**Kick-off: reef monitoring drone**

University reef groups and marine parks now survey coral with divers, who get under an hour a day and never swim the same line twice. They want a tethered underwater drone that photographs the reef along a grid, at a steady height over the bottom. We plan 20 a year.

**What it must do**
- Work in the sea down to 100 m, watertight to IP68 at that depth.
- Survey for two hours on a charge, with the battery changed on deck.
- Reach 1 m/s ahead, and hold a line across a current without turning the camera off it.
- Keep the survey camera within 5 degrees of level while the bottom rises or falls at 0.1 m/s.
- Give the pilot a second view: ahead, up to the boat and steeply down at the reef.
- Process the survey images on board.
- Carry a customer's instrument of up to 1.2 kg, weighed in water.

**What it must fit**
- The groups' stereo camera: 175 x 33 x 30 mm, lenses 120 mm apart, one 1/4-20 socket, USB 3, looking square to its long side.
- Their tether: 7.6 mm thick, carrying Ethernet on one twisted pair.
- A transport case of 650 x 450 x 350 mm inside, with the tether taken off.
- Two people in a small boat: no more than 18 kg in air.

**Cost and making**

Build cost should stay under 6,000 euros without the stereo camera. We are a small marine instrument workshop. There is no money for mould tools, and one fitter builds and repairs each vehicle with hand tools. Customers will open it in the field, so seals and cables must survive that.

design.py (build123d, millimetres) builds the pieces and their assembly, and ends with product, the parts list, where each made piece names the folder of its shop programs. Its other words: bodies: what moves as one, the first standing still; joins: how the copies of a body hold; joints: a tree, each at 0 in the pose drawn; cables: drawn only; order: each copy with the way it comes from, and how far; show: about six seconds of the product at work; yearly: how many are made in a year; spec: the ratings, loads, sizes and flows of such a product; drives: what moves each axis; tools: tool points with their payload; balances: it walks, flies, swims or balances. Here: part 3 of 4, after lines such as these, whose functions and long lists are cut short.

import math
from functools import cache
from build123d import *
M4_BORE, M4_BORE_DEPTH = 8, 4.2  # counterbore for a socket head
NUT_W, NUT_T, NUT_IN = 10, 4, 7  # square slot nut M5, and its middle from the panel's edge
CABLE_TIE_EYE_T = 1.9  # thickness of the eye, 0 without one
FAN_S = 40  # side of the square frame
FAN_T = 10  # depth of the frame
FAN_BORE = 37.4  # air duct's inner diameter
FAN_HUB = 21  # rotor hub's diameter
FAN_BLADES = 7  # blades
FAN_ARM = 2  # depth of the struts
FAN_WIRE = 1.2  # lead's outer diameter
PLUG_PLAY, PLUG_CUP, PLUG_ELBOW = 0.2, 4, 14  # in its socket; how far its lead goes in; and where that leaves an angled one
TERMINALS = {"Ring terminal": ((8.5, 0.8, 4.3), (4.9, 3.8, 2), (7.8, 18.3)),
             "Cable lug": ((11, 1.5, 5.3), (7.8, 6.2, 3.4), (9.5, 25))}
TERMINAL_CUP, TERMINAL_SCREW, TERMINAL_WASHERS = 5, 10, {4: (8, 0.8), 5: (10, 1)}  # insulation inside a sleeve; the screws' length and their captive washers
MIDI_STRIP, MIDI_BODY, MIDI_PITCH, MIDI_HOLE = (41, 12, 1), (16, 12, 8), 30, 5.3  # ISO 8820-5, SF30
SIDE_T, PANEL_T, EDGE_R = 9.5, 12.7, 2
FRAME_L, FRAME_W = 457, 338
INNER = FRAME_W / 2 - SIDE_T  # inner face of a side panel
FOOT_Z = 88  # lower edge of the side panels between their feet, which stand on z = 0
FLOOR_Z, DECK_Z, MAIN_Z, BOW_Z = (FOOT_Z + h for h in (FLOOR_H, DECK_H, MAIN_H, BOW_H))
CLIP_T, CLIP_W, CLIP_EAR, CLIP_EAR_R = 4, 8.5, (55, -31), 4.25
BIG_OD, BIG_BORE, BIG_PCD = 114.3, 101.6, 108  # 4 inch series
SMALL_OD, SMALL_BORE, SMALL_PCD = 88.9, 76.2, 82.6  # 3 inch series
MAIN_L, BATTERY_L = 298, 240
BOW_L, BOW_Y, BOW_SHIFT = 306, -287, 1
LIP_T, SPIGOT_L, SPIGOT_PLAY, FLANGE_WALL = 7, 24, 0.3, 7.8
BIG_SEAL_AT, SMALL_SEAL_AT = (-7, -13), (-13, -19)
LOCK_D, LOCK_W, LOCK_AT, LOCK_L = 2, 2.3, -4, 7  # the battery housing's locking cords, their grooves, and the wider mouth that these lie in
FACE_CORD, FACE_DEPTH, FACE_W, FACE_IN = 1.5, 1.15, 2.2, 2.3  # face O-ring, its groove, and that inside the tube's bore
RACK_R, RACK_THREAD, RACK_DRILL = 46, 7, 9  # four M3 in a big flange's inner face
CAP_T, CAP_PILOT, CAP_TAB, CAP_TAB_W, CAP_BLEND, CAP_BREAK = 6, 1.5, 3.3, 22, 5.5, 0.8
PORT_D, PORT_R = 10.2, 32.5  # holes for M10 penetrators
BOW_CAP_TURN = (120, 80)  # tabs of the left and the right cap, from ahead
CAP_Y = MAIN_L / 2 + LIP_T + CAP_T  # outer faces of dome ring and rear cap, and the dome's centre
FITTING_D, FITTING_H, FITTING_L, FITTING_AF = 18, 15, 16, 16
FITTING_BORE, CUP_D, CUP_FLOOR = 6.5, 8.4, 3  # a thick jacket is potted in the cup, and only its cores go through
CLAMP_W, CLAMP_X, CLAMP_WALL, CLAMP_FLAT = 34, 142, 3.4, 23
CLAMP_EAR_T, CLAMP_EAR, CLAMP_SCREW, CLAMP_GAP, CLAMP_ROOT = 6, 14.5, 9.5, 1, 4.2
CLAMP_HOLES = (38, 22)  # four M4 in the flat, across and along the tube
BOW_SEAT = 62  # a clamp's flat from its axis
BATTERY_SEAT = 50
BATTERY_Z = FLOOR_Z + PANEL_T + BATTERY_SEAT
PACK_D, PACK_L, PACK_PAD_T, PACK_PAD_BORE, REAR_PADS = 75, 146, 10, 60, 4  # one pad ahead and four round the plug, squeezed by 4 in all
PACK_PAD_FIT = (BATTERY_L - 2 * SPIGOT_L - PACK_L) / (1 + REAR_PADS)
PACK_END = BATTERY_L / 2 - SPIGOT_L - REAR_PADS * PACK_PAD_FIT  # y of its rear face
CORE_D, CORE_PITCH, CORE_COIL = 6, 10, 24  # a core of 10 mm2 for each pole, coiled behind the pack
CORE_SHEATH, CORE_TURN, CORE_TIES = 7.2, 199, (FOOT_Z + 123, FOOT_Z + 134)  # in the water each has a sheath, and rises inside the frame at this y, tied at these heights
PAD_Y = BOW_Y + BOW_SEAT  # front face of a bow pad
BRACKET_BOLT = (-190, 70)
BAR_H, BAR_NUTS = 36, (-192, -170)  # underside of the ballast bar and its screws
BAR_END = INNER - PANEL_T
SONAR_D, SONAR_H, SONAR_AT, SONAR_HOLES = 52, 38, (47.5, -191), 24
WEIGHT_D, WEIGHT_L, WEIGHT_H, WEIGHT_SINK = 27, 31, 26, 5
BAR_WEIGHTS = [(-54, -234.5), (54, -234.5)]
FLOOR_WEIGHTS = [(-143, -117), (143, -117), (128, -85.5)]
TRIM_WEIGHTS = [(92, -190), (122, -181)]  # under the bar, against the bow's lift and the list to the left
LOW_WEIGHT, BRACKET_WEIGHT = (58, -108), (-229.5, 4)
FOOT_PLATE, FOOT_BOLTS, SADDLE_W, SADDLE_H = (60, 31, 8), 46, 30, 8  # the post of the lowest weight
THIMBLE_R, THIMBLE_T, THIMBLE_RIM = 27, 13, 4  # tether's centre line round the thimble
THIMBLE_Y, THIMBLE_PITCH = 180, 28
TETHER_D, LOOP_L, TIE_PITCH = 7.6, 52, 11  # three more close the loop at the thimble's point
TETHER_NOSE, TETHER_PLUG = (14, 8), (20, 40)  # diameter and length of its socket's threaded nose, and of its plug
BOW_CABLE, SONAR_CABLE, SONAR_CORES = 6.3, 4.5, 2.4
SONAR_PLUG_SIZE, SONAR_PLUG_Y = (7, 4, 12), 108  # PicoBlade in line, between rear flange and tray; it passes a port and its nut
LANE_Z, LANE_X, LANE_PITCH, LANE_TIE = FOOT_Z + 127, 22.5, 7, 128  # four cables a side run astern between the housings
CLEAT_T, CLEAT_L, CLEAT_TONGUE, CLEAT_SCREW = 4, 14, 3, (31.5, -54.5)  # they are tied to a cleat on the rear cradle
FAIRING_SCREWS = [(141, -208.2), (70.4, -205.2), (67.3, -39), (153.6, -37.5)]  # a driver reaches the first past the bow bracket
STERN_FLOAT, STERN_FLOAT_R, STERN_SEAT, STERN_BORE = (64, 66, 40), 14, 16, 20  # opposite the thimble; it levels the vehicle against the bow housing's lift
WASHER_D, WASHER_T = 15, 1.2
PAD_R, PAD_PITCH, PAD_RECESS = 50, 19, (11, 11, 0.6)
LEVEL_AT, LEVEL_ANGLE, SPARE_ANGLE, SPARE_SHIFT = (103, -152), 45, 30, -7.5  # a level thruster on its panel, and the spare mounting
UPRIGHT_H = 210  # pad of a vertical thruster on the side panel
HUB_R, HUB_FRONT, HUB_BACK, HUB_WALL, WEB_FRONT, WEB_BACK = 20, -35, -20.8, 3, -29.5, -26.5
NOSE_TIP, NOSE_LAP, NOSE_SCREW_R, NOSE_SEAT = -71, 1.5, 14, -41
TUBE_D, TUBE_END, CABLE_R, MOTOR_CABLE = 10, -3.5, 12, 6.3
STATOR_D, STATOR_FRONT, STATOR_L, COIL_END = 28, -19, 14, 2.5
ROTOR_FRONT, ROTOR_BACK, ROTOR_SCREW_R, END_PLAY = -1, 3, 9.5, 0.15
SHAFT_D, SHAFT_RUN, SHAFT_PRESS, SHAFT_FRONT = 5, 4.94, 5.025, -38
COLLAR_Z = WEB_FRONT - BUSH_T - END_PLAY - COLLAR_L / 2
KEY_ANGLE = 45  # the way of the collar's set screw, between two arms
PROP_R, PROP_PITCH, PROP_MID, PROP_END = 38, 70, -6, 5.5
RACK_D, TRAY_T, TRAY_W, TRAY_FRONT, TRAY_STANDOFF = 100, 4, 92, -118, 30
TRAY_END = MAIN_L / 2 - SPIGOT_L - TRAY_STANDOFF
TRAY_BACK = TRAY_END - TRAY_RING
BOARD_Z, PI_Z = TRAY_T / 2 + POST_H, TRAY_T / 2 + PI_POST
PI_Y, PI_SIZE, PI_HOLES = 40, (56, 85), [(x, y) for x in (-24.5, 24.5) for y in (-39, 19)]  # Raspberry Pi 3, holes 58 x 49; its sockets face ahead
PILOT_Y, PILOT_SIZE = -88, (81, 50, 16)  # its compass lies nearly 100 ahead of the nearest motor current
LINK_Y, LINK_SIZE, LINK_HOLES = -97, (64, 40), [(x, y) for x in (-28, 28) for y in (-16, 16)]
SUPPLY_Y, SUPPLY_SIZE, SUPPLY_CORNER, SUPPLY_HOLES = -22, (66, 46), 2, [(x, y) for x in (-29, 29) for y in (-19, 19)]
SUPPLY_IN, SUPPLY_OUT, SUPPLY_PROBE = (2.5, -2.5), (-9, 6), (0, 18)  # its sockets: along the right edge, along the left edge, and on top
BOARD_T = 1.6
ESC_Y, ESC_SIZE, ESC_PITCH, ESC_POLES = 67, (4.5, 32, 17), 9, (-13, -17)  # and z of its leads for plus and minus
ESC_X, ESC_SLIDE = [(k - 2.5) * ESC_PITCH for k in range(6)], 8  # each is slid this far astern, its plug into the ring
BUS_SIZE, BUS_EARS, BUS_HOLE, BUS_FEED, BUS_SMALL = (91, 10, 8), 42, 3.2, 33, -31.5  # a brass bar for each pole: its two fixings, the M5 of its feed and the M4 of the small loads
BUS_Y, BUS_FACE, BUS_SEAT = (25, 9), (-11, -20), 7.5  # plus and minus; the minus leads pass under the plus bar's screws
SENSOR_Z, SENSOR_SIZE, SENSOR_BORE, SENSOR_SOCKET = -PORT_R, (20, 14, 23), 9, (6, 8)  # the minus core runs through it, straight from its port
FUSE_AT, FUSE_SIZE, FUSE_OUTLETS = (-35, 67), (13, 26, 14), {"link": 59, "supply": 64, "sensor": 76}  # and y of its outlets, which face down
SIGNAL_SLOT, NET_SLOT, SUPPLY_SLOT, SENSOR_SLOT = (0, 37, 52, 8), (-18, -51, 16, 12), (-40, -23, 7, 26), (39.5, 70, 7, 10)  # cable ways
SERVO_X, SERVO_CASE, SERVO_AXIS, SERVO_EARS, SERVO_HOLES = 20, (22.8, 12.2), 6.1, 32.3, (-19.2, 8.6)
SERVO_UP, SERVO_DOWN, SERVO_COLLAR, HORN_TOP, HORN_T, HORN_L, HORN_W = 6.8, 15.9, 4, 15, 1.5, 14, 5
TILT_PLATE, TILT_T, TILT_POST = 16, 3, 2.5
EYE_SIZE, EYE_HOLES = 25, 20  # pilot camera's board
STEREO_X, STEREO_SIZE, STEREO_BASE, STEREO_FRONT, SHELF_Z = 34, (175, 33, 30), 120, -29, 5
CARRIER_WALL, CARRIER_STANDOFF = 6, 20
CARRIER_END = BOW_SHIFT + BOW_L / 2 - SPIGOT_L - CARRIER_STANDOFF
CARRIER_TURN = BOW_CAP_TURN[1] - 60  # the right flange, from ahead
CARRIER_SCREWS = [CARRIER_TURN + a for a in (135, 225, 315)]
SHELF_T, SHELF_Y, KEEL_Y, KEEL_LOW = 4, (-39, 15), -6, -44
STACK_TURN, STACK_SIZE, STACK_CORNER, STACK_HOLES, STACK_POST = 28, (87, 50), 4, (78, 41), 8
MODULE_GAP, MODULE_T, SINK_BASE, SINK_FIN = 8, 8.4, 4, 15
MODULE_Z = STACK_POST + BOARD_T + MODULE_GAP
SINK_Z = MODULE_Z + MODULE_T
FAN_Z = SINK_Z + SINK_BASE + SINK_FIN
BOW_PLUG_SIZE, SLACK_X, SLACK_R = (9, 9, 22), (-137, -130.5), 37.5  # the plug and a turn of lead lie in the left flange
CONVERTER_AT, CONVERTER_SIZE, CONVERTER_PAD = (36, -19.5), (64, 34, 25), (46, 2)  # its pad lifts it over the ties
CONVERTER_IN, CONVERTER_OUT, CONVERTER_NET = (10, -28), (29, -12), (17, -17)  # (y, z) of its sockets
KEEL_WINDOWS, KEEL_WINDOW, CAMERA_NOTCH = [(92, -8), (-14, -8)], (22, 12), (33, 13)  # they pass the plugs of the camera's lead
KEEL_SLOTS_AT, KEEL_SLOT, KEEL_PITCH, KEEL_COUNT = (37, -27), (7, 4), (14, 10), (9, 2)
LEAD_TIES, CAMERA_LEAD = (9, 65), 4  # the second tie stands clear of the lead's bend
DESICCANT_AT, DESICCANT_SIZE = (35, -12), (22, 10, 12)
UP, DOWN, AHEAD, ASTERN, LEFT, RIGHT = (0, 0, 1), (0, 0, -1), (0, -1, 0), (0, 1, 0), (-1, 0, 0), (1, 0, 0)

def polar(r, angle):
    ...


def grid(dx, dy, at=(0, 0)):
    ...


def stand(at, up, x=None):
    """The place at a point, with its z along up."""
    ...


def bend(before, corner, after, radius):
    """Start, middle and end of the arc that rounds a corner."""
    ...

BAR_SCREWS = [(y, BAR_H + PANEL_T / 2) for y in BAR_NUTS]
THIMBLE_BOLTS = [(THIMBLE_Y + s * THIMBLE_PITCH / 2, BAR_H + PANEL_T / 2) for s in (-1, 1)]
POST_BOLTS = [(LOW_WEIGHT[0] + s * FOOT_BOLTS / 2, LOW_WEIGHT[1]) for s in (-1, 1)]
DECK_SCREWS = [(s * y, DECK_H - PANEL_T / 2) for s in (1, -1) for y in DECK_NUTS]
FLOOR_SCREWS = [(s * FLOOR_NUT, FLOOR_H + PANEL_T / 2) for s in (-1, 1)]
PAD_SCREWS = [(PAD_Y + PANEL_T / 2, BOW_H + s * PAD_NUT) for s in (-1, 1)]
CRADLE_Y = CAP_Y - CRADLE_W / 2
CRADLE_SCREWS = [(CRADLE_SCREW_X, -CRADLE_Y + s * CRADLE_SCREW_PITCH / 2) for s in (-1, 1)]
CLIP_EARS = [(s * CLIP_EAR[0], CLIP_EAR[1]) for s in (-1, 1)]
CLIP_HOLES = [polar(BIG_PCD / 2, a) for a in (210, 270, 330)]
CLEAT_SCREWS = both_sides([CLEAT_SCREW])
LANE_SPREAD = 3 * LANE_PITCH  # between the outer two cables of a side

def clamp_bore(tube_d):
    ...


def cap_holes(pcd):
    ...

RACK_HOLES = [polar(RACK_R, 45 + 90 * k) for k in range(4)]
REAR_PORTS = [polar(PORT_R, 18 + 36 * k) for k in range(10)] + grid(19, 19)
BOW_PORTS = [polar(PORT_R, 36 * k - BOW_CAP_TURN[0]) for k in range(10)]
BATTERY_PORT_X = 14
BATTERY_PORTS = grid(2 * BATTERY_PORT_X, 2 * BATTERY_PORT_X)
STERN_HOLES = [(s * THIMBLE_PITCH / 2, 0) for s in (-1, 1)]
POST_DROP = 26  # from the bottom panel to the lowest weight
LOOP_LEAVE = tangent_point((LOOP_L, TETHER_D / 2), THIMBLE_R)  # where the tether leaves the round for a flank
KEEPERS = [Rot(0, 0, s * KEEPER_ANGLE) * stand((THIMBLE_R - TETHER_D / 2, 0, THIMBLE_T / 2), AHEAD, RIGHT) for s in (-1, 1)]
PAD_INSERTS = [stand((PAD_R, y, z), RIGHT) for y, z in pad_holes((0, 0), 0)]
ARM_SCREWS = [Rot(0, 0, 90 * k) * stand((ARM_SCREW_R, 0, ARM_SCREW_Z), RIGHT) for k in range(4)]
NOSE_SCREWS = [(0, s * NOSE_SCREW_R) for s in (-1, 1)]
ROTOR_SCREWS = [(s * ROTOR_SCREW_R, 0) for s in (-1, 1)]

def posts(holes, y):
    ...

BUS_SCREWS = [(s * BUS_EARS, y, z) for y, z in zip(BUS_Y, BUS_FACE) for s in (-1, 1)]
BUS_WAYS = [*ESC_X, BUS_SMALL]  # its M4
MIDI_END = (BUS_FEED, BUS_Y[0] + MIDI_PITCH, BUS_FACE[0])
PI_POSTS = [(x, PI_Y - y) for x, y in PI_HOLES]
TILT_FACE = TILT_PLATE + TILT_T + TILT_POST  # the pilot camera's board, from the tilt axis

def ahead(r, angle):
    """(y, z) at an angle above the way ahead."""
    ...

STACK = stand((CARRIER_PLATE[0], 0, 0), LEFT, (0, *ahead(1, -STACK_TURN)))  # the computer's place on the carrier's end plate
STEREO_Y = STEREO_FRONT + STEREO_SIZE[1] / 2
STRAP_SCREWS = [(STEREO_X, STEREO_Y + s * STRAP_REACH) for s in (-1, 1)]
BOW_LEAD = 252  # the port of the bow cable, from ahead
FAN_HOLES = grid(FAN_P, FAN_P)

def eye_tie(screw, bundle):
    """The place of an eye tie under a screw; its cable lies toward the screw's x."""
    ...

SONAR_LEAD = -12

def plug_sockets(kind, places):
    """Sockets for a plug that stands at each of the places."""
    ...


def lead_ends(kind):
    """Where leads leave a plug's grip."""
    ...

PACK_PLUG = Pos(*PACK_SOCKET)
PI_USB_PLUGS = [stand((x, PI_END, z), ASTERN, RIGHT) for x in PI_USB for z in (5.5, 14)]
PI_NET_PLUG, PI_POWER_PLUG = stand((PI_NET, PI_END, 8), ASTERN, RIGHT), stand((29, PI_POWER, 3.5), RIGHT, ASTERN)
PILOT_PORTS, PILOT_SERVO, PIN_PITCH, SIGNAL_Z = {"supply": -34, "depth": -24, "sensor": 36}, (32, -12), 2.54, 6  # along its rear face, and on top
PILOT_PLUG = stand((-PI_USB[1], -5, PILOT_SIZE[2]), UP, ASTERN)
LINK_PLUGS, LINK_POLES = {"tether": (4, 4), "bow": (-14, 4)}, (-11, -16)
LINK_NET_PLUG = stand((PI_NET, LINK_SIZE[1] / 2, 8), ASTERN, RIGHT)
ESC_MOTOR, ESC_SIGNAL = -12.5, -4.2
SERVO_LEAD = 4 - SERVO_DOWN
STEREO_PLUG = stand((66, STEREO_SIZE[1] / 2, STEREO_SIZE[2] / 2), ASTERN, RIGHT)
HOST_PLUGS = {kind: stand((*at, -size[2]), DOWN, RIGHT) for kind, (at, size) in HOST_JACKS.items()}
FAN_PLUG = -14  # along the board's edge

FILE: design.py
def make_fan_rotor():
    low, high = FAN_ARM + 0.4, FAN_T - 0.5
    tall, tip = high - low - 0.8, FAN_BORE / 2 - 0.012 * FAN_S - 0.1
    with BuildPart() as blade:
        for r, lean in ((FAN_HUB / 2 - 0.6, 48), (tip + 2, 28)):
            c, s = math.cos(math.radians(lean)), math.sin(math.radians(lean))
            half = tall / s / 2 * 0.94
            with BuildSketch(Plane((r, 0, (low + high) / 2), (0, c, s), (1, 0, 0))):
                with BuildLine():
                    ThreePointArc((-half, 0), (0, half * 0.14 + 0.5 + FAN_S / 150), (half, 0))
                    ThreePointArc((half, 0), (0, half * 0.14), (-half, 0))
                make_face()
        loft()
        with Locations((0, 0, (low + high) / 2)):
            Cylinder(tip, high - low, mode=Mode.INTERSECT)
    with BuildPart() as rotor:
        with Locations((0, 0, (low + high) / 2)):
            Cylinder(FAN_HUB / 2, high - low)
        fillet(rotor.edges().group_by(Axis.Z)[-1], FAN_HUB * 0.04)
        for k in range(FAN_BLADES):
            add(blade.part.rotate(Axis.Z, 360 / FAN_BLADES * k))
    return rotor.part


def make_line_plug(size, lead):
    """An in-line plug in its socket."""
    with BuildPart() as plug:
        Box(*size)
        chamfer(plug.edges().filter_by(Axis.Z).group_by(Axis.Y)[0], size[1] / 6)  # keyed by its shape
        with Locations(*[stand((0, 0, end[2] * size[2] / 2), end) for end in (UP, DOWN)]):
            Hole(lead / 2, PLUG_CUP)  # a lead goes in at each end
    return plug.part


CONVERTER_Y = KEEL_Y + TRAY_T + CONVERTER_PAD[1] + CONVERTER_SIZE[1] / 2


def converter_face(y, z):
    """A place on its left end, from the housing's axis."""
    return -CONVERTER_SIZE[0] / 2, y - CONVERTER_Y, z - CONVERTER_AT[1]


CONVERTER_PLUG = stand(converter_face(*CONVERTER_NET), LEFT, ASTERN)


def make_converter():
    with BuildPart() as converter:
        Box(*CONVERTER_SIZE)
        fillet(converter.edges().filter_by(Axis.X), 1.5)
        plug_sockets("Network plug", [CONVERTER_PLUG])
        for at in (CONVERTER_IN, CONVERTER_OUT):  # it is sold with these two leads potted in
            with Locations(stand(converter_face(*at), LEFT)):
                Hole(2.2, PLUG_CUP)
    return converter.part


# ================================================================ where each copy stands
SIDES = (-1, 1)
QUARTERS = [(-1, 1), (1, 1), (-1, -1), (1, -1)]  # front left, front right, rear left, rear right: signs of a centre panel's x and y
FLIPS = [Rot(0, 180, 0), Rot(0, 0, 0), Rot(0, 0, 180), Rot(180, 0, 0)]
DECK_MID, FLOOR_MID, BAR_MID = DECK_Z - PANEL_T / 2, FLOOR_Z + PANEL_T / 2, FOOT_Z + BAR_H + PANEL_T / 2
MAIN, BOW = Pos(0, 0, MAIN_Z), Pos(0, BOW_Y, BOW_Z)

THRUSTERS = ["front left", "front right", "rear left", "rear right", "upright left", "upright right"]
RIGHT_HANDED, LEFT_HANDED = (2, 3, 5), (0, 1, 4)
TAIL_X, TAIL_Y = polar(1, LEVEL_ANGLE)
NOZZLES = [stand((sx * LEVEL_AT[0], sy * LEVEL_AT[1], DECK_Z - PANEL_T - PAD_R), (-sx * TAIL_X, -sy * TAIL_Y, 0), UP) for sx, sy in QUARTERS]
NOZZLES += [stand((s * (INNER - PAD_R), 0, FOOT_Z + UPRIGHT_H), UP, (s, 0, 0)) for s in SIDES]
MOTORS = [at * Rot(0, 0, turn) for at, turn in zip(NOZZLES, (270, 90, 90, 270, 270, 90))]  # each cable notch faces its cable's way
KEY = Rot(0, 0, KEY_ANGLE) * Pos(0, 0, COLLAR_Z)

# Tube ends: dome, main rear, bow left, bow right, battery front, battery rear.
ENDS = [stand((0, -MAIN_L / 2, MAIN_Z), AHEAD, RIGHT), stand((0, MAIN_L / 2, MAIN_Z), ASTERN, LEFT),
        stand((BOW_SHIFT - BOW_L / 2, BOW_Y, BOW_Z), LEFT, (0, *ahead(1, BOW_CAP_TURN[0]))),
        stand((BOW_SHIFT + BOW_L / 2, BOW_Y, BOW_Z), RIGHT, (0, *ahead(1, CARRIER_TURN))),
        stand((0, -BATTERY_L / 2, BATTERY_Z), AHEAD, RIGHT), stand((0, BATTERY_L / 2, BATTERY_Z), ASTERN, LEFT)]
LIDS = [end * Pos(0, 0, LIP_T) for end in ENDS]
LIDS[3] = LIDS[3] * Rot(0, 0, CARRIER_TURN - BOW_CAP_TURN[1])


def port(lid, at):
    return LIDS[lid] * Pos(*at, CAP_T)


MOTOR_PORTS = [port(1, REAR_PORTS[k]) for k in (12, 10, 9, 5, 13, 11)]
MAIN_BOW_PORT, SONAR_PORT, BOW_PORT = port(1, REAR_PORTS[8]), port(1, REAR_PORTS[3]), port(2, BOW_PORTS[BOW_LEAD // 36])
TETHER_PORT = port(1, REAR_PORTS[0])
POLE_PORTS = [(port(5, BATTERY_PORTS[near]), port(1, REAR_PORTS[far])) for near, far in ((0, 6), (2, 7))]  # plus and minus: out of the battery's housing, into the main one
FITTINGS = {"Penetrator": MOTOR_PORTS + [MAIN_BOW_PORT, SONAR_PORT, BOW_PORT],
            "Large penetrator": [*POLE_PORTS[0], *POLE_PORTS[1]],
            "Tether socket": [TETHER_PORT],
            "Vent": [port(1, REAR_PORTS[2]), port(2, BOW_PORTS[4]), port(5, BATTERY_PORTS[1])],
            "Depth sensor": [port(1, REAR_PORTS[1])],
            "Blank": [port(1, REAR_PORTS[4])] + [port(2, BOW_PORTS[k]) for k in (0, 1, 2, 3, 5, 6, 8, 9)] + [port(5, BATTERY_PORTS[3])]}
PORTS = [at for places in FITTINGS.values() for at in places]

BOW_CLAMPS = [stand((s * CLAMP_X, BOW_Y, BOW_Z), RIGHT, UP) for s in SIDES]  # the flat of these halves faces astern
BATTERY_CLAMP = stand((0, 0, BATTERY_Z), AHEAD, RIGHT)
OTHER_HALF = Rot(0, 0, 180)
SERVO = MAIN * stand((SERVO_X, -CAP_Y, 0), LEFT, AHEAD)
EYE = SERVO * stand((TILT_FACE, 0, SERVO_X), RIGHT, UP)
PACK = stand((0, PACK_END, BATTERY_Z), ASTERN, LEFT)
COMPUTER, AUTOPILOT = MAIN * Pos(0, PI_Y, PI_Z) * Rot(0, 0, 180), MAIN * Pos(0, PILOT_Y, TRAY_T / 2)
LINK, STEREO = MAIN * stand((0, LINK_Y, -BOARD_Z), DOWN, LEFT), BOW * Pos(STEREO_X, STEREO_Y, SHELF_Z)
HOST, CONVERTER = BOW * STACK * Pos(0, 0, STACK_POST), BOW * Pos(CONVERTER_AT[0], CONVERTER_Y, CONVERTER_AT[1])
BUSES = [MAIN * stand((0, y, z), DOWN, x) for y, z, x in zip(BUS_Y, BUS_FACE, (RIGHT, LEFT))]  # the minus bar is turned end for end
RINGS = [MAIN * stand((s * x, y, z), DOWN, AHEAD if s < 0 and x == BUS_SMALL else ASTERN)
         for s, y, z in zip((1, -1), BUS_Y, BUS_FACE) for x in (*ESC_X[::s], BUS_SMALL)]  # plus, then minus: the speed controllers from the left, then the small loads
LUGS = [MAIN * stand(MIDI_END, DOWN, ASTERN) * Pos(0, 0, MIDI_STRIP[2]), MAIN * stand((-BUS_FEED, BUS_Y[1], BUS_FACE[1]), DOWN, ASTERN)]
CLEAT = LIDS[1] * Pos(0, 0, CAP_T)
SLACK = [Vector(SLACK_X[0] + (SLACK_X[1] - SLACK_X[0]) * k / 6, *ahead(SLACK_R if k % 6 else PORT_R, BOW_LEAD + 60 * k)) for k in range(7)]  # corners of that turn
TIE_SCREWS = [stand((s * CLAMP_HOLES[0] / 2, end * CLAMP_HOLES[1] / 2, BATTERY_Z + BATTERY_SEAT), UP, (s * end, 0, 0))
              for end in (1, -1) for s in SIDES]  # on the battery clamp: for the front motors' cables, the bow cable and the sonar's
LEAD_Z, KEEL_STRIP = KEEL_SLOTS_AT[1], KEEL_PITCH[1] - KEEL_SLOT[1]  # the camera's lead is tied to the keel between its rows of slots
WEIGHTS = ([Pos(x, y, FOOT_Z + BAR_H) for x, y in BAR_WEIGHTS + TRIM_WEIGHTS] + [Pos(x, y, FLOOR_Z) for x, y in FLOOR_WEIGHTS]
           + [stand((-BAR_END, BRACKET_WEIGHT[0], FOOT_Z + BRACKET_WEIGHT[1]), LEFT, UP), Pos(*LOW_WEIGHT, FLOOR_Z - POST_DROP)])
WEIGHT_SEAT = stand((0, 0, WEIGHT_SINK - WEIGHT_H), DOWN)
THIMBLE_AT, GROOVE_X = (THIMBLE_Y, BAR_MID), THIMBLE_T / 2 - INNER
THIMBLE, STERN = stand((-INNER, *THIMBLE_AT), RIGHT, ASTERN), stand((INNER, *THIMBLE_AT), LEFT, ASTERN)
PROBE_SIZE, PROBE_Z = (12, 6, 5), -45.5


def through_side(s, places):
    return [stand((s * FRAME_W / 2, y, FOOT_Z + h), (s, 0, 0)) for y, h in places]


def nuts_behind(edge, places):
    return [stand((edge - math.copysign(NUT_IN, edge), y, FOOT_Z + h), RIGHT, ASTERN) for y, h in places]


def ear_screws(clamp, tube_d):
    return [clamp * stand((x, CLAMP_GAP / 2 + CLAMP_EAR_T, z), ASTERN) for x, z in grid(2 * (clamp_bore(tube_d) + CLAMP_SCREW), CLAMP_HOLES[1])]


def seat_screws(clamp, seat):
    return [clamp * stand((x, M4_BORE_DEPTH - PANEL_T - seat, z), AHEAD) for x, z in grid(*CLAMP_HOLES)]


AT = {
    "Side panel": [stand((s * (INNER + SIDE_T / 2), 0, FOOT_Z), RIGHT, ASTERN) for s in SIDES],
    "Front panel": [Pos(0, 0, DECK_MID) * flip for flip in FLIPS[:2]],
    "Rear panel": [Pos(0, 0, DECK_MID) * flip for flip in FLIPS[2:]],
    "Bottom panel": [Pos(0, 0, FLOOR_MID)],
    "Bow bracket": [stand((s * (INNER - PANEL_T / 2), 0, FOOT_Z), RIGHT, ASTERN) for s in SIDES],
    "Bow pad": [stand((0, PAD_Y + PANEL_T / 2, BOW_Z), AHEAD, (s, 0, 0)) for s in SIDES],
    "Ballast bar": [Pos(0, 0, BAR_MID)],

    "Slot nut": ([at for s in SIDES for at in nuts_behind(s * INNER, FLOOR_SCREWS)]
                 + [at for k, (sx, sy) in enumerate(QUARTERS) for at in nuts_behind(sx * INNER, DECK_SCREWS[:2] if sy > 0 else DECK_SCREWS[2:])]
                 + [at for s in SIDES for at in nuts_behind(s * BAR_END, BAR_SCREWS)] + [at for s in SIDES for at in nuts_behind(s * INNER, PAD_SCREWS)]),
    "Frame screw": [at for s in SIDES for at in through_side(s, FLOOR_SCREWS + DECK_SCREWS + PAD_SCREWS)],
    "Bar screw": ([at * Pos(0, 0, CABLE_TIE_EYE_T * (s < 0 < k)) for s in SIDES for k, at in enumerate(through_side(s, BAR_SCREWS))]  # one takes an eye tie
                  + through_side(1, THIMBLE_BOLTS)),
    "Frame bolt": ([at for s in SIDES for at in through_side(s, [BRACKET_BOLT])] + through_side(-1, THIMBLE_BOLTS)
                   + [stand((x, y, FLOOR_Z - FOOT_PLATE[2]), DOWN) for x, y in POST_BOLTS]),
    "Lock nut": ([stand((s * BAR_END, BRACKET_BOLT[0], FOOT_Z + BRACKET_BOLT[1]), (-s, 0, 0)) for s in SIDES]
                 + [stand((THIMBLE_T - INNER, y, FOOT_Z + h), RIGHT) for y, h in THIMBLE_BOLTS] + [Pos(x, y, FLOOR_Z + PANEL_T) for x, y in POST_BOLTS]
                 + [STERN * Pos(x, y, STERN_SEAT + WASHER_T) for x, y in STERN_HOLES]),
    "Stern float": [STERN],
    "Float washer": [STERN * Pos(x, y, STERN_SEAT) for x, y in STERN_HOLES],
    "Thimble": [THIMBLE],
    "Cable cleat": [CLEAT],
    "Cleat screw": [CLEAT * Pos(x, y, CLEAT_T) for x, y in CLEAT_SCREWS],
    "Cleat tie": [stand((s * LANE_X, CAP_Y + CLEAT_L - 5, LANE_Z), ASTERN, RIGHT) for s in SIDES],
    "Core tie": [Pos(0, CORE_TURN, z) for z in CORE_TIES],
    "Lane tie": [stand((s * (LANE_X + LANE_PITCH / 2), LANE_TIE, LANE_Z), ASTERN, RIGHT) for s in SIDES],  # round the three motor cables
    "Eye tie": [eye_tie(at, BOW_CABLE) for at in [stand((-FRAME_W / 2, BAR_NUTS[1], BAR_MID), LEFT, UP), *TIE_SCREWS[:3]]],
    "Sonar tie": [eye_tie(TIE_SCREWS[3], SONAR_CABLE)],
    "Tie screw": [at * Pos(0, 0, CABLE_TIE_EYE_T) for at in TIE_SCREWS],
    "Tether tie": [stand((GROOVE_X, THIMBLE_AT[0] + LOOP_L + 8 + k * TIE_PITCH, THIMBLE_AT[1]), ASTERN, UP) for k in range(3)] + [THIMBLE * at for at in KEEPERS],
    "Cradle": [stand((0, -CRADLE_Y, MAIN_Z), AHEAD, RIGHT), stand((0, CRADLE_Y, MAIN_Z), ASTERN, LEFT)],
    "Cradle screw": [Pos(sx * x, sy * y, DECK_Z) for sx, sy in QUARTERS for x, y in CRADLE_SCREWS],
    "Clip": [lid * Pos(0, 0, CAP_T) for lid in LIDS[:2]],
    "Clip screw": [lid * Pos(x, y, CAP_T + CLIP_T) for lid in LIDS[:2] for x, y in CLIP_HOLES + CLIP_EARS],
    **dict.fromkeys(("Left fairing", "Right fairing", "Left float", "Right float"), [Pos(0, 0, DECK_Z) * Rot(0, 0, a) for a in (0, 180)]),
    "Fairing screw": [stand((sx * x, sy * y, DECK_Z - PANEL_T), DOWN) for sx, sy in QUARTERS for x, y in FAIRING_SCREWS],

    "Nozzle": NOZZLES,
    "Pad insert": [at * insert for at in NOZZLES for insert in PAD_INSERTS],
    "Level screw": [at * insert * Pos(0, 0, PANEL_T) for at in NOZZLES[:4] for insert in PAD_INSERTS],
    "Upright screw": [at * insert * Pos(0, 0, SIDE_T) for at in NOZZLES[4:] for insert in PAD_INSERTS],
    "Arm screw": [at * screw for at in NOZZLES for screw in ARM_SCREWS],
    "Motor base": MOTORS, "Nose cone": MOTORS, "Stator": MOTORS, "Magnet ring": MOTORS, "Rotor base": MOTORS, "Shaft": MOTORS,
    "Nose screw": [at * stand((x, y, NOSE_SEAT), DOWN) for at in MOTORS for x, y in NOSE_SCREWS],
    "Bush": [at * end for at in MOTORS for end in (stand((0, 0, WEB_FRONT), DOWN), Pos(0, 0, TUBE_END))],
    "Shaft clip": [at * Pos(0, 0, ROTOR_BACK) for at in MOTORS],
    "Collar": [at * KEY for at in MOTORS],
    "Set screw": [at * KEY * stand((SHAFT_RUN / 2 + 3, 0, 0), RIGHT) for at in MOTORS],
    "Right propeller": [MOTORS[k] for k in RIGHT_HANDED],
    "Left propeller": [MOTORS[k] for k in LEFT_HANDED],
    "Propeller screw": [at * Pos(x, y, PROP_END) for at in MOTORS for x, y in ROTOR_SCREWS],

    "Main tube": [stand((0, 0, MAIN_Z), AHEAD)],
    "Bow tube": [stand((BOW_SHIFT, BOW_Y, BOW_Z), RIGHT)],
    "Battery tube": [stand((0, 0, BATTERY_Z), AHEAD, RIGHT)],
    "Big flange": ENDS[:4], "Small flange": ENDS[4:],
    "Big seal": [end * Pos(0, 0, z) for end in ENDS[:4] for z in BIG_SEAL_AT],
    "Small seal": [end * Pos(0, 0, z) for end in ENDS[4:] for z in SMALL_SEAL_AT],
    "Lock cord": [end * Pos(0, 0, LOCK_AT) for end in ENDS[4:]],
    "Big face seal": [lid * Pos(0, 0, -FACE_DEPTH / 2) for lid in LIDS[:4]],
    "Small face seal": [lid * Pos(0, 0, -FACE_DEPTH / 2) for lid in LIDS[4:]],
    "Dome": LIDS[:1], "Dome ring": LIDS[:1], "Rear cap": LIDS[1:2], "Bow cable cap": LIDS[2:3], "Bow blank cap": LIDS[3:4],
    "Battery blank cap": LIDS[4:5], "Battery cable cap": LIDS[5:],
    "Cap screw": [lid * Pos(x, y, CAP_T) for k, lid in enumerate(LIDS) for x, y in cap_holes(BIG_PCD if k < 4 else SMALL_PCD) if k > 1 or y > 0],
    **FITTINGS,
    "Tether plug": [TETHER_PORT * Pos(0, 0, FITTING_H)],
    "Port seal": [at * Pos(0, 0, FACE_DEPTH / 2) for at in PORTS],
    "Port nut": [at * stand((0, 0, -CAP_T - CAP_PILOT), DOWN) for at in PORTS],

    "Bow clamp base": BOW_CLAMPS,
    "Bow clamp top": [at * OTHER_HALF for at in BOW_CLAMPS],
    "Bow liner": BOW_CLAMPS + [at * OTHER_HALF for at in BOW_CLAMPS],
    "Battery clamp base": [BATTERY_CLAMP], "Battery clamp top": [BATTERY_CLAMP * OTHER_HALF],
    "Battery liner": [BATTERY_CLAMP, BATTERY_CLAMP * OTHER_HALF],
    "Ear screw": [screw for at in BOW_CLAMPS for screw in ear_screws(at, BIG_OD)] + ear_screws(BATTERY_CLAMP, SMALL_OD),
    "Seat screw": [screw for at in BOW_CLAMPS for screw in seat_screws(at, BOW_SEAT)] + seat_screws(BATTERY_CLAMP, BATTERY_SEAT),
    "Battery pack": [PACK], "Battery plug": [PACK * PACK_PLUG],
    "Pack pad": [PACK * stand((0, 0, -PACK_L), DOWN)] + [PACK * Pos(0, 0, k * PACK_PAD_FIT) for k in range(REAR_PADS)],

    "Tray standoff": [ENDS[1] * stand((x, y, -SPIGOT_L), DOWN) for x, y in RACK_HOLES],
    "Tray screw": [MAIN * stand((x, TRAY_BACK, z), AHEAD) for x, z in RACK_HOLES],
    "Carrier screw": [BOW * stand((CARRIER_END - CARRIER_WALL, *ahead(RACK_R, a)), LEFT) for a in CARRIER_SCREWS],
    "Tray": [MAIN],
    "Computer": [COMPUTER], "Autopilot": [AUTOPILOT], "Tether link": [LINK],
    "USB plug": [COMPUTER * at for at in PI_USB_PLUGS[1:3]] + [HOST * HOST_PLUGS["USB plug"]],  # pilot camera, autopilot, stereo camera
    "Sonar adapter": [COMPUTER * PI_USB_PLUGS[3]], "Sonar plug": [SONAR_PORT * Pos(0, 0, SONAR_PLUG_Y - CAP_Y)],
    "Angled plug": [COMPUTER * PI_POWER_PLUG, AUTOPILOT * PILOT_PLUG],
    "Network plug": [COMPUTER * PI_NET_PLUG, LINK * LINK_NET_PLUG, HOST * HOST_PLUGS["Network plug"], CONVERTER * CONVERTER_PLUG],
    "Supply board": [MAIN * stand((0, SUPPLY_Y, -BOARD_Z), DOWN, LEFT)],
    "Speed controller": [MAIN * Pos(x, ESC_Y, -TRAY_T / 2) for x in ESC_X],
    "Bus bar": BUSES,
    "Bus screw": [MAIN * stand(at, DOWN) for at in BUS_SCREWS],
    "Fuse insert": [MAIN * stand(MIDI_END, DOWN)],
    "Main fuse": [MAIN * stand((BUS_FEED, BUS_Y[0] + MIDI_PITCH / 2, BUS_FACE[0]), DOWN, ASTERN)],
    "Ring terminal": RINGS, "Cable lug": LUGS,
    "Terminal screw": [at * Pos(0, 0, TERMINALS["Ring terminal"][0][1]) for at in RINGS],
    "Feed screw": [BUSES[0] * Pos(BUS_FEED, 0, MIDI_STRIP[2])] + [at * Pos(0, 0, TERMINALS["Cable lug"][0][1]) for at in LUGS],
    "Power sensor": [MAIN * Pos(0, TRAY_BACK + SENSOR_SIZE[1] / 2, SENSOR_Z)],
    "Fuse holder": [MAIN * Pos(*FUSE_AT, -TRAY_T / 2)],
    "Leak probe": [MAIN * Pos(0, TRAY_BACK - PROBE_SIZE[1] / 2, PROBE_Z)],
    "Small screw": [MAIN * Pos(x, y, PI_Z + BOARD_T) for x, y in PI_POSTS] + [EYE * Pos(x, y, BOARD_T) for x, y in grid(EYE_HOLES, EYE_HOLES)],
    "Servo screw": [SERVO * Pos(x, 0, 2.5) for x in SERVO_HOLES],
    "Board screw": [MAIN * stand((x, y, -BOARD_Z - BOARD_T), DOWN) for x, y in posts(LINK_HOLES, LINK_Y) + posts(SUPPLY_HOLES, SUPPLY_Y)],
    "Foot screw": [BOW * Pos(x, y, SHELF_Z + 3) for x, y in STRAP_SCREWS],
    "Servo case": [SERVO], "Servo output": [SERVO], "Tilt bracket": [SERVO], "Pilot camera": [EYE],
    "Horn screw": [SERVO * Pos(0, 0, HORN_TOP + TILT_T)],

    "Carrier standoff": [BOW * stand((CARRIER_END + CARRIER_STANDOFF, *ahead(RACK_R, a)), LEFT) for a in CARRIER_SCREWS],
    "Carrier": [BOW],
    "Stereo camera": [STEREO], "Camera strap": [STEREO], "Camera plug": [STEREO * STEREO_PLUG],
    "Lead tie": [BOW * stand((x, KEEL_Y - CAMERA_LEAD / 2, LEAD_Z), LEFT, DOWN) for x in LEAD_TIES],
    "Camera screw": [BOW * stand((STEREO_X, STEREO_Y, SHELF_Z - SHELF_T), DOWN)],
    "Stack insert": [BOW * STACK * Pos(x, y, STACK_POST) for x, y in grid(*STACK_HOLES)],
    "Host board": [HOST], "Power plug": [HOST * HOST_PLUGS["Power plug"]],
    "Graphics module": [BOW * STACK * Pos(0, 0, MODULE_Z)],
    "Heat sink": [BOW * STACK * Pos(0, 0, SINK_Z)],
    "Stack screw": [BOW * STACK * Pos(x, y, SINK_Z + SINK_BASE) for x, y in grid(*STACK_HOLES)],
    **dict.fromkeys(("Fan frame", "Fan rotor"), [BOW * STACK * Pos(0, 0, FAN_Z)]),
    "Fan screw": [BOW * STACK * Pos(x, y, FAN_Z + FAN_T) for x, y in FAN_HOLES],
    "Bow plug": [BOW * stand((SLACK[1] + SLACK[2]) / 2, SLACK[2] - SLACK[1], (SLACK[2] - SLACK[1]).cross(Vector(RIGHT)))],
    "Converter": [CONVERTER],
    "Desiccant": [BOW * Pos(DESICCANT_AT[0], KEEL_Y - DESICCANT_SIZE[1] / 2, DESICCANT_AT[1])],

    "Sonar": [Pos(*SONAR_AT, FOOT_Z + BAR_H)],
    "Sonar screw": [Pos(x, y, BAR_MID + PANEL_T / 2) for x, y in grid(SONAR_HOLES, SONAR_HOLES, SONAR_AT)],
    "Weight": WEIGHTS,
    "Weight screw": [at * WEIGHT_SEAT for at in WEIGHTS],
    "Weight post": [Pos(*LOW_WEIGHT, FLOOR_Z)],
}


# ================================================================ cables
def point(at, x=0, y=0, z=0):
    return (at * Pos(x, y, z)).position


def way(at, direction=UP):
    """A direction of a place, in the vehicle's frame."""
    return [round(v, 4) for v in point(at, *direction) - at.position]


def route(corners, radius, body="frame"):
    """Points and directions along straights that are joined by arcs."""
    corners = [Vector(c) for c in corners]
    stations = [(corners[0], corners[1] - corners[0])]
    for before, corner, after in zip(corners, corners[1:], corners[2:]):
        inward, outward = (corner - before).normalized(), (after - corner).normalized()
        if inward.get_angle(outward) > 0.5:
            start, middle, end = bend(before, corner, after, radius)
            stations += [(start, inward), *[(middle, inward + outward)] * (inward.get_angle(outward) > 50), (end, outward)]
        else:
            stations.append((corner, outward))
    stations.append((corners[-1], corners[-1] - corners[-2]))
    kept = stations[:1] + [b for a, b in zip(stations, stations[1:]) if (b[0] - a[0]).length > 0.5]
    return [[body, [round(v, 2) for v in p], [round(v, 4) for v in d.normalized()]] for p, d in kept]


def cable(d, colour, corners, at=Pos(), radius=None):
    return {"d": d, "finish": f"{colour} rubber", "through": route([point(at, *c) for c in corners], radius or 3.5 * d)}


LANES = [LANE_X - LANE_SPREAD / 2 + k * LANE_PITCH for k in range(4)]  # from the middle: bow cable or sonar, front, upright and rear thruster
MOTOR_LANES = [s * LANES[k] for k in (1, 3, 2) for s in SIDES]
TURNS = (207, 207, 200, 200, 215, 215, 198, 222)  # y where each turns up to the cap, inside the frame: six motors, bow cable and sonar
OUTSIDE_BEND = 19
MOTOR_ESCS = (2, 3, 0, 5, 1, 4)


def into_main(at, turn):
    """From the turn behind the rear cap to the inner end of a penetrator."""
    x, _, z = at.position
    return [(x, turn, z), (x, MAIN_L / 2 - 12, z)]


def lead_end(kind, copy=0, end=0, frame=Pos()):
    """The end of a lead in a plug's grip."""
    return point(frame.inverse() * AT[kind][copy] * lead_ends(kind)[end], z=0.5 - PLUG_CUP)


def crimp(kind, copy, frame=MAIN, reach=0.5 - TERMINAL_CUP):
    """A place on a lead's axis, from the mouth of its terminal; by default its end."""
    _, (_, _, axis), (_, mouth) = TERMINALS[kind]
    return point(frame.inverse() * AT[kind][copy], mouth + reach, 0, axis)


def motor_cable(k):
    at, lane, turn = MOTORS[k], MOTOR_LANES[k], TURNS[k]
    leave = [point(at, CABLE_R, 0, STATOR_FRONT - COIL_END), point(at, CABLE_R, 0, HUB_FRONT - 18)]
    if k < 2:
        tie = AT["Eye tie"][k + 1].position
        out = point(at, (abs(leave[1].X) - abs(tie.X)) / TAIL_Y + CABLE_R, 0, HUB_FRONT - 18)
        leave += [(tie.X, out.Y, tie.Z), (tie.X, tie.Y + 12, tie.Z), (lane, 60, LANE_Z)]
    else:
        out = point(at, CABLE_R + 44, 0, HUB_FRONT - 18)
        leave += [out, (lane, out.Y, LANE_Z + (7 if k < 4 else 14)), (lane, out.Y + 45, LANE_Z)]
    esc = (ESC_X[MOTOR_ESCS[k]], MAIN_Z + ESC_MOTOR)
    return cable(MOTOR_CABLE, "black", leave + [(lane, LANE_TIE, LANE_Z), (lane, turn, LANE_Z), *into_main(MOTOR_PORTS[k], turn),
                                                (esc[0], TRAY_END + 3, esc[1]), (esc[0], ESC_Y + ESC_SIZE[1] / 2 + 4.5, esc[1])], radius=OUTSIDE_BEND)


BOW_CABLE_END = (13.5, -38, -33)  # where its jacket ends in the main housing, short of the tether link


def battery_core(pole):
    """From the plug through a coil, which lets the cap come 100 off; sheathed from cap to cap, and tied to the cleat's fin; and on to its lug."""
    r, p, start, colour = CORE_COIL, BATTERY_PORT_X, lead_end("Battery plug", end=1 - pole, frame=PACK), ("red", "black")[pole]
    coil = [start, (-r, start.Y, start.Z), (-r, r, start.Z + 3)]
    coil += [(r, r, 17), (r, -r, 25), (-r, -r, 25), (-r, r, 29), (p, r, 38), (p, -p, 39)] if pole else [(r, r, 26), (r, -p, 32), (-p, -p, 33)]
    out, feed = (point(at, z=CUP_FLOOR) for at in POLE_PORTS[pole])
    x, (low, high) = (0.5 - pole) * CORE_SHEATH, CORE_TIES
    wet = [out, (out.X, CORE_TURN, out.Z), (x, CORE_TURN, low - 16), (x, CORE_TURN, high + 7.5), (feed.X, CORE_TURN, feed.Z), feed]
    dry = [feed, (feed.X, (MAIN_L / 2 - 12, TRAY_BACK - 7)[pole], feed.Z), crimp("Cable lug", pole, Pos(), (12, 8)[pole]), crimp("Cable lug", pole, Pos())]
    return [cable(CORE_D, colour, [*[point(PACK, *c) for c in coil], out], radius=3 * CORE_D), cable(CORE_SHEATH, colour, wet, radius=3 * CORE_SHEATH),
            cable(CORE_D, colour, dry, radius=3 * CORE_D)]


def tether():
    """From its plug through the ties, round the thimble, through the ties again and away astern."""
    (y, z), start = THIMBLE_AT, point(AT["Tether plug"][0], z=TETHER_PLUG[1] + 0.5 - PLUG_CUP)
    leave_y, leave_z = LOOP_LEAVE
    reach, turn = THIMBLE_R * (THIMBLE_R + leave_y) / leave_z, y + LOOP_L + 2 * TIE_PITCH + 40
    upper = [(turn, TETHER_D / 2), (y + LOOP_L, TETHER_D / 2), (y - THIMBLE_R, reach)]
    return cable(TETHER_D, "yellow", [start, (start.X, turn, start.Z), *[(GROOVE_X, u, z + s * v) for s in (1, -1) for u, v in upper[::s]]], radius=THIMBLE_R)


def along_lane(tie, side, turn):
    """Through an eye tie on the battery clamp and along the innermost lane."""
    x, y, z = tie.position
    return [(x, y - 36, z), (x, y + 36, z), (side * LANES[0], CAP_Y, LANE_Z), (side * LANES[0], turn, LANE_Z)]


def outside_cables():
    bow, eye = point(BOW_PORT, z=-FITTING_L), AT["Eye tie"][0].position
    sonar, usb = point(AT["Sonar"][0], 0, SONAR_D / 2 + 1, SONAR_LEAD), lead_end("Sonar adapter")
    inner, outer = (point(AT["Sonar plug"][0], z=s * (SONAR_PLUG_SIZE[2] / 2 - 3.5)) for s in SIDES)
    jacket_end, over = point(SONAR_PORT, z=-FITTING_L), (-4, MAIN_Z + 39)  # the adapter's lead passes over the computer and turns back to it
    low = [point(MAIN, *c) for c in ((MAIN_BOW_PORT.position.X, 92, -26), (-13, 62, -40), (BOW_CABLE_END[0], 0, -38), (BOW_CABLE_END[0], -25, BOW_CABLE_END[2]), BOW_CABLE_END)]
    return [
        *[motor_cable(k) for k in range(6)],
        cable(BOW_CABLE, "black", [bow, (-204, bow.Y, bow.Z), (-204, bow.Y + 36, bow.Z), (eye.X, -204, eye.Z), (eye.X, -84, eye.Z), (-100, -84, eye.Z), (-44, -72, LANE_Z - 8),
                                   *along_lane(AT["Eye tie"][3], -1, TURNS[6]), *into_main(MAIN_BOW_PORT, TURNS[6]), *low], radius=OUTSIDE_BEND),
        cable(SONAR_CABLE, "black", [sonar, (sonar.X, -146, sonar.Z), (56, -118, FLOOR_Z + 32), (50, -80, LANE_Z - 14), *along_lane(AT["Sonar tie"][0], 1, TURNS[7]),
                                     into_main(SONAR_PORT, TURNS[7])[0], jacket_end], radius=3.1 * SONAR_CABLE),
        cable(SONAR_CORES, "grey", [jacket_end, outer]),
        cable(SONAR_CORES, "grey", [inner, (inner.X, 80, inner.Z), (over[0], 10, over[1]), (over[0], usb.Y - 16, over[1]), (usb.X, usb.Y - 16, usb.Z), usb]),
        *battery_core(0), *battery_core(1), tether(),
    ]

def main_cables():
    pilot_z, pilot_back = TRAY_T / 2 + PILOT_SIZE[2] / 2, PILOT_Y + PILOT_SIZE[1] / 2 - 3.5
    link_end, link_top, link_z = LINK_Y + LINK_SIZE[1] / 2 - 3.5, -BOARD_Z - 7.5, -BOARD_Z - 6
    edge, plug_z, board_z = SUPPLY_SIZE[0] / 2, -BOARD_Z - BOARD_T - 3, -BOARD_Z - BOARD_T
    plus, minus = ([crimp("Ring terminal", k) for k in block(pole, len(BUS_WAYS))] for pole in (0, 1))
    small, (link_plus, link_minus) = minus[-1], (-x for x in LINK_POLES)
    tether, depth = TETHER_PORT.position - MAIN.position, FITTINGS["Depth sensor"][0].position - MAIN.position
    inner, esc_front = CAP_Y - FITTING_L + 2, ESC_Y - ESC_SIZE[1] / 2 + 2.5
    bow_x, bow_y, bow_z = BOW_CABLE_END
    outlets = {name: (BUS_SMALL, y, 3.5 - TRAY_T / 2 - FUSE_SIZE[2]) for name, y in FUSE_OUTLETS.items()}
    sense_x, sense_y, sense_z = SENSOR_SOCKET[0], TRAY_BACK + 3.5, SENSOR_Z + SENSOR_SOCKET[1]
    (plus_y, minus_y), (power_y, pilot_y) = ([SUPPLY_Y + y for y in sockets] for sockets in (SUPPLY_IN, SUPPLY_OUT))
    (tether_x, tether_y), (data_x, data_y) = ((-x, LINK_Y + y) for x, y in LINK_PLUGS.values())
    servo_x, servo_y = PILOT_SERVO[0], PILOT_Y + PILOT_SERVO[1]
    (camera, usb), (power, pilot), (net, link) = ([lead_end(kind, k, frame=MAIN) for k in (0, 1)] for kind in ("USB plug", "Angled plug", "Network plug"))
    runs = [
        *[(2.6, "red", [end, (x, esc_front, ESC_POLES[0])]) for x, end in zip(ESC_X, plus)],
        *[(2.6, "black", [end, (x, end.Y + 9, end.Z), (x, esc_front - 7, ESC_POLES[1]), (x, esc_front, ESC_POLES[1])]) for x, end in zip(ESC_X, minus)],
        *[(1.4, "white", [(pin, pilot_back, SIGNAL_Z), (pin, pilot_back + 10, SIGNAL_Z), (x, SIGNAL_SLOT[1], SIGNAL_Z), (x, SIGNAL_SLOT[1], ESC_SIGNAL), (x, esc_front, ESC_SIGNAL)])
          for x in ESC_X for pin in [x * PIN_PITCH / ESC_PITCH]],
        (2.6, "red", [plus[-1], (BUS_SMALL, FUSE_AT[1] - FUSE_SIZE[1] / 2 + 3.5, ESC_POLES[0])]),
        (1.8, "red", [outlets["link"], (*outlets["link"][:2], -33), (link_plus, 5, -30), (link_plus, -25, -24.5), (link_plus, -50, -24.5), (link_plus, -66, link_z + 0.9),
                      (link_plus, link_end, link_z + 0.9)]),
        (1.8, "black", [small - Vector(0.9, 0), small - Vector(0.9, 9), (link_minus, -30, -24.5), (link_minus, -50, -24.5), (link_minus, -66, link_z + 0.9), (link_minus, link_end, link_z + 0.9)]),
        *[(1.8, colour, [(bow_x + s * 1.5, bow_y, bow_z + 1.2), (bow_x + s * 1.5, bow_y - 12, bow_z + 1.2), (x, -70, link_z - 0.9), (x, link_end, link_z - 0.9)])
          for s, x, colour in ((-1, link_plus, "red"), (1, link_minus, "black"))],
        (1.8, "red", [outlets["supply"], (*outlets["supply"][:2], -33), (36, -4, -28), (43, plus_y, plug_z), (edge - 3, plus_y, plug_z)]),
        (1.8, "black", [small + Vector(0.9, 0), small + Vector(0.9, -9), (46, minus_y, plug_z), (edge - 3, minus_y, plug_z)]),
        (1.4, "red", [outlets["sensor"], (*outlets["sensor"][:2], sense_z), (-sense_x, FUSE_OUTLETS["sensor"], sense_z), (-sense_x, sense_y, sense_z)]),
        (2.2, "red", [(3 - edge, power_y, plug_z), (-41, power_y, plug_z), (-41, power_y, power.Z), (power.X, 10, power.Z), power]),
        (2.2, "grey", [(3 - edge, pilot_y, plug_z), (-40, pilot_y, plug_z), (-40, pilot_y, pilot_z), (PILOT_PORTS["supply"], -40, pilot_z), (PILOT_PORTS["supply"], pilot_back, pilot_z)]),
        (1.2, "blue", [(0, TRAY_BACK - PROBE_SIZE[1], PROBE_Z), (0, SUPPLY_Y + SUPPLY_PROBE[1], PROBE_Z), (-SUPPLY_PROBE[0], SUPPLY_Y + SUPPLY_PROBE[1], board_z - 3)]),
        (1.6, "grey", [(sense_x, sense_y, sense_z), (sense_x, 76, sense_z), (*SENSOR_SLOT[:2], sense_z), (*SENSOR_SLOT[:2], pilot_z), (PILOT_PORTS["sensor"], 40, pilot_z),
                       (PILOT_PORTS["sensor"], pilot_back, pilot_z)]),
        (1.8, "grey", [(depth.X, inner, depth.Z), (depth.X, 120, depth.Z), (-29, 70, depth.Z), (-29, -28, depth.Z), (PILOT_PORTS["depth"], -54, pilot_z), (PILOT_PORTS["depth"], pilot_back, pilot_z)]),
        (3, "black", [usb, usb - Vector(0, 12), pilot + Vector(0, 14), pilot]),
        (3.6, "blue", [net, (net.X, NET_SLOT[1] + 3, net.Z), (net.X, NET_SLOT[1] + 3, link.Z), link]),
        (2.4, "blue", [(tether.X, CAP_Y + CUP_FLOOR, tether.Z), (tether.X, 134, tether.Z), (-38, 120, -6), (-29, 100, -25), (-25, 82, -30), (-22, 60, -39), (-22, 30, -38),
                       (tether_x, -20, -33.5), (tether_x, tether_y, -33.5), (tether_x, tether_y, link_top)]),
        (2, "blue", [(data_x, bow_y, bow_z - 1.5), (data_x, data_y, bow_z - 1.5), (data_x, data_y, link_top)]),
        (1.1, "orange", [(SERVO_X - SERVO_LEAD, -CAP_Y - SERVO_AXIS + 1, 0), (SERVO_X - SERVO_LEAD, -CAP_Y - 13, 0), (SERVO_X - SERVO_LEAD - 2, -CAP_Y - 13, 14),
                         (24, -130, 23), (24, -114, 23), (servo_x, servo_y, 24), (servo_x, servo_y, TRAY_T / 2 + PILOT_SIZE[2] - 3.5)]),
    ]
    # The pilot camera's lead leaves along the tilt axis, so that tilting only twists it.
    eye = route([point(EYE, 6, 0, -2), point(EYE, 6, 0, -TILT_FACE), point(EYE, 15, 0, -TILT_FACE)], 6.7, "pilot camera")
    eye += route([point(MAIN, *c) for c in ((-26, -CAP_Y, 0), (-34, -CAP_Y, 0), (-34, -146, 4), (-18, -130, 25), (-18, -108, 25), camera - Vector(0, 16), camera)], 6.7)
    return [cable(*run, at=MAIN) for run in runs] + [{"d": 2.2, "finish": "black rubber", "through": eye}]


def bow_cables():
    box, tied = CONVERTER_AT[0] - CONVERTER_SIZE[0] / 2 + 3.5, KEEL_Y - CAMERA_LEAD / 2
    camera, usb, power, host, coupler = (lead_end(kind, k, frame=BOW) for kind, k in (("Camera plug", 0), ("USB plug", 2), ("Power plug", 0), ("Network plug", 2), ("Network plug", 3)))
    (out_x, out_z), (back_x, back_z) = KEEL_WINDOWS
    loop = [camera, (camera.X, 36, camera.Z), (out_x, 36, out_z), (out_x, -22, out_z), (74, tied, LEAD_Z), (-2, tied, LEAD_Z), (-38, -22, -35), (-24, -30, -3.5), (20, -30, -3.5),
            (46, -30, -10), (40, -29, -32), (4, -27, -30), (back_x, -24, back_z), (back_x, usb.Y, usb.Z), usb]
    patch = [host, (-23, host.Y, host.Z), (-23, host.Y, 12), (-46, coupler.Y, 12), (-46, coupler.Y, coupler.Z), coupler]  # a turn of slack, to unplug either end
    supply = [power, (-50, power.Y, power.Z), (-30, CONVERTER_OUT[0], 24), (-8, CONVERTER_OUT[0], 24), (-8, *CONVERTER_OUT), (box, *CONVERTER_OUT)]
    # The lead on the converter's side has 150 of slack, so that the bow plug is drawn out of the tube's mouth to be joined.
    port_at = ahead(PORT_R, BOW_LEAD)
    outer, inner = (point(BOW.inverse() * AT["Bow plug"][0], z=s * (BOW_PLUG_SIZE[2] / 2 - 3.5)) for s in SIDES)
    side, socket_z = -STACK_SIZE[1] / 2, STACK_POST + BOARD_T + 2.5
    lead_z = FAN_Z + FAN_WIRE / 2 + 0.05
    fan = [(0, 0.9 - FAN_HUB / 2, lead_z), (0, -23, lead_z), (FAN_PLUG, side - 5, lead_z), (FAN_PLUG, side - 5, socket_z), (FAN_PLUG, side + 3.5, socket_z)]
    return [cable(CAMERA_LEAD, "black", loop, BOW, 12.5), cable(4, "black", [(point(BOW_PORT, z=-FITTING_L).X, *port_at), *SLACK[:2], outer], BOW, 12),
            cable(4, "black", [inner, *SLACK[2:], (-30, *port_at), (-10, *CONVERTER_IN), (box, *CONVERTER_IN)], BOW, 12), cable(FAN_WIRE, "red", fan, BOW * STACK),
            cable(3, "red", supply, BOW), cable(3.6, "blue", patch, BOW, 11)]


# ================================================================ order of assembly
def copies(piece, which=None):
    """Names of a piece's copies; which counts from 0."""
    return [f"{piece}-{k + 1}" for k in (range(len(AT[piece])) if which is None else which)]


def one(piece, k=0):
    return f"{piece}-{k + 1}"


def block(k, size):
    return range(k * size, (k + 1) * size)


def put(names, direction=None, travel=40):
    step = {"put": [names] if isinstance(names, str) else names}
    return {**step, "from": list(direction), "travel": travel} if direction else step


def fit(piece, which=None, travel=40, direction=UP):
    """Steps that bring copies in along their own axis; those that come the same way share a step."""
    ways = {}
    for k in range(len(AT[piece])) if which is None else which:
        ways.setdefault(tuple(way(AT[piece][k], direction)), []).append(one(piece, k))
    return [put(names, w, travel) for w, names in ways.items()]


def group(name, steps, direction, travel):
    return [{"group": name, "steps": steps}, put("@" + name, direction, travel)]


def tied(piece):
    return [{"put": [name], "in_place": "tied"} for name in copies(piece)]


def propeller_of(k):
    return one("Right propeller", RIGHT_HANDED.index(k)) if k in RIGHT_HANDED else one("Left propeller", LEFT_HANDED.index(k))


def thruster_steps(k):
    tail, nose = way(MOTORS[k]), way(MOTORS[k], DOWN)
    rotor = [put(one("Rotor base", k)), put(one("Shaft", k), tail, 50), *fit("Shaft clip", [k], 10, LEFT), put(one("Magnet ring", k), nose, 50)]
    return [put(one("Motor base", k)), put(one("Stator", k), tail), *fit("Bush", block(k, 2), 20), *group(f"rotor {k + 1}", rotor, tail, 50),
            put(one("Collar", k), nose, 20), *fit("Set screw", [k], 25), put(propeller_of(k), tail), *fit("Propeller screw", block(k, 2), 20),
            put(one("Nozzle", k), tail, 60), *fit("Pad insert", block(k, 4), 15), *fit("Arm screw", block(k, 4), 20),
            put(one("Nose cone", k), nose, 20), *fit("Nose screw", block(k, 2))]


def flange_steps(end):
    size, k = ("Big", end) if end < 4 else ("Small", end - 4)
    return [put(one(f"{size} flange", k)), *[put(name, way(ENDS[end], DOWN), 30) for name in copies(f"{size} seal", block(k, 2))], *fit(f"{size} face seal", [k], 10)]


def on_lid(piece, end):
    """The copies of a piece that stand on one tube end."""
    return [k for k, at in enumerate(AT[piece]) if min(range(len(LIDS)), key=lambda e: (at.position - LIDS[e].position).length) == end and (LIDS[end].inverse() * at).position.Z > -20]


def cap_steps(piece, end):
    out = way(LIDS[end])
    if not on_lid("Port seal", end):
        return [put(one(piece), out, 20), *fit("Cap screw", on_lid("Cap screw", end), 20)]
    steps = [put(one(piece)), *fit("Port seal", on_lid("Port seal", end), 10), *[step for name in FITTINGS for step in fit(name, on_lid(name, end), 25)],
             *fit("Port nut", on_lid("Port nut", end), 20)]
    return [*group(piece.lower(), steps, out, 25), *fit("Cap screw", on_lid("Cap screw", end), 20)]


def battery_steps():
    pack = [put("Battery pack-1"), *[step for k in range(1 + REAR_PADS) for step in fit("Pack pad", [k], 30)]]
    front, rear = ({"put": [name], "in_place": "threaded"} for name in copies("Lock cord"))
    return [put("Battery tube-1"), *group("battery front", flange_steps(4) + cap_steps("Battery blank cap", 4), AHEAD, 40), front, *group("pack", pack, ASTERN, 220),
            *fit("Battery plug", travel=60), *group("battery rear", flange_steps(5) + cap_steps("Battery cable cap", 5), ASTERN, 40), rear]


def power_steps():
    """Under the tray: the units, then the plus bar's terminals, which the minus bar's hide."""
    plus, minus = (block(pole, len(BUS_WAYS)) for pole in (0, 1))
    return [put("Power sensor-1", AHEAD, 30), *fit("Fuse insert", travel=15), {"put": copies("Speed controller"), "path": [[0, -ESC_SLIDE, 0], [0, 0, -60]]},
            put(["Tether link-1", "Supply board-1", "Fuse holder-1", *copies("Bus bar")], DOWN, 60), *fit("Board screw", travel=30), *fit("Bus screw", travel=30),
            put(copies("Ring terminal", plus), DOWN), *fit("Terminal screw", plus, 30), put("Main fuse-1", DOWN),
            put([*copies("Cable lug"), *copies("Ring terminal", minus)], DOWN), *fit("Terminal screw", minus, 30), *fit("Feed screw", travel=30)]


def main_steps():
    camera = [put("Tilt bracket-1"), put("Pilot camera-1", AHEAD, 20), *fit("Small screw", range(4, 8), 20)]
    return [*flange_steps(1), *cap_steps("Rear cap", 1), put("Clip-2", ASTERN, 30), *fit("Clip screw", range(5, 8), 25),
            *fit("Tray standoff", travel=20), put("Tray-1", AHEAD, 30), *fit("Tray screw", travel=20),
            put(["Computer-1", "Autopilot-1"], UP, 60), *fit("Small screw", range(4), 30),
            *power_steps(), *fit("USB plug", (0, 1), 15), *fit("Sonar adapter", travel=15), put("Sonar plug-1", UP), *fit("Network plug", (0, 1), 15), *fit("Angled plug", travel=20),
            put("Leak probe-1", DOWN, 20), put(["Servo case-1", "Servo output-1"], LEFT, 40), *fit("Servo screw", travel=20),
            *group("pilot camera", camera, AHEAD, 30)[:1], {"put": ["@pilot camera"], "path": [[-4, 0, 0], [0, -50, 0]]}, *fit("Horn screw", travel=20),
            put("Main tube-1", AHEAD, 370), *group("dome flange", flange_steps(0), AHEAD, 90), put("Dome-1", AHEAD, 60), put("Dome ring-1", AHEAD, 60),
            *fit("Cap screw", on_lid("Cap screw", 0), 60), put("Clip-1", AHEAD, 60), *fit("Clip screw", range(3), 60)]
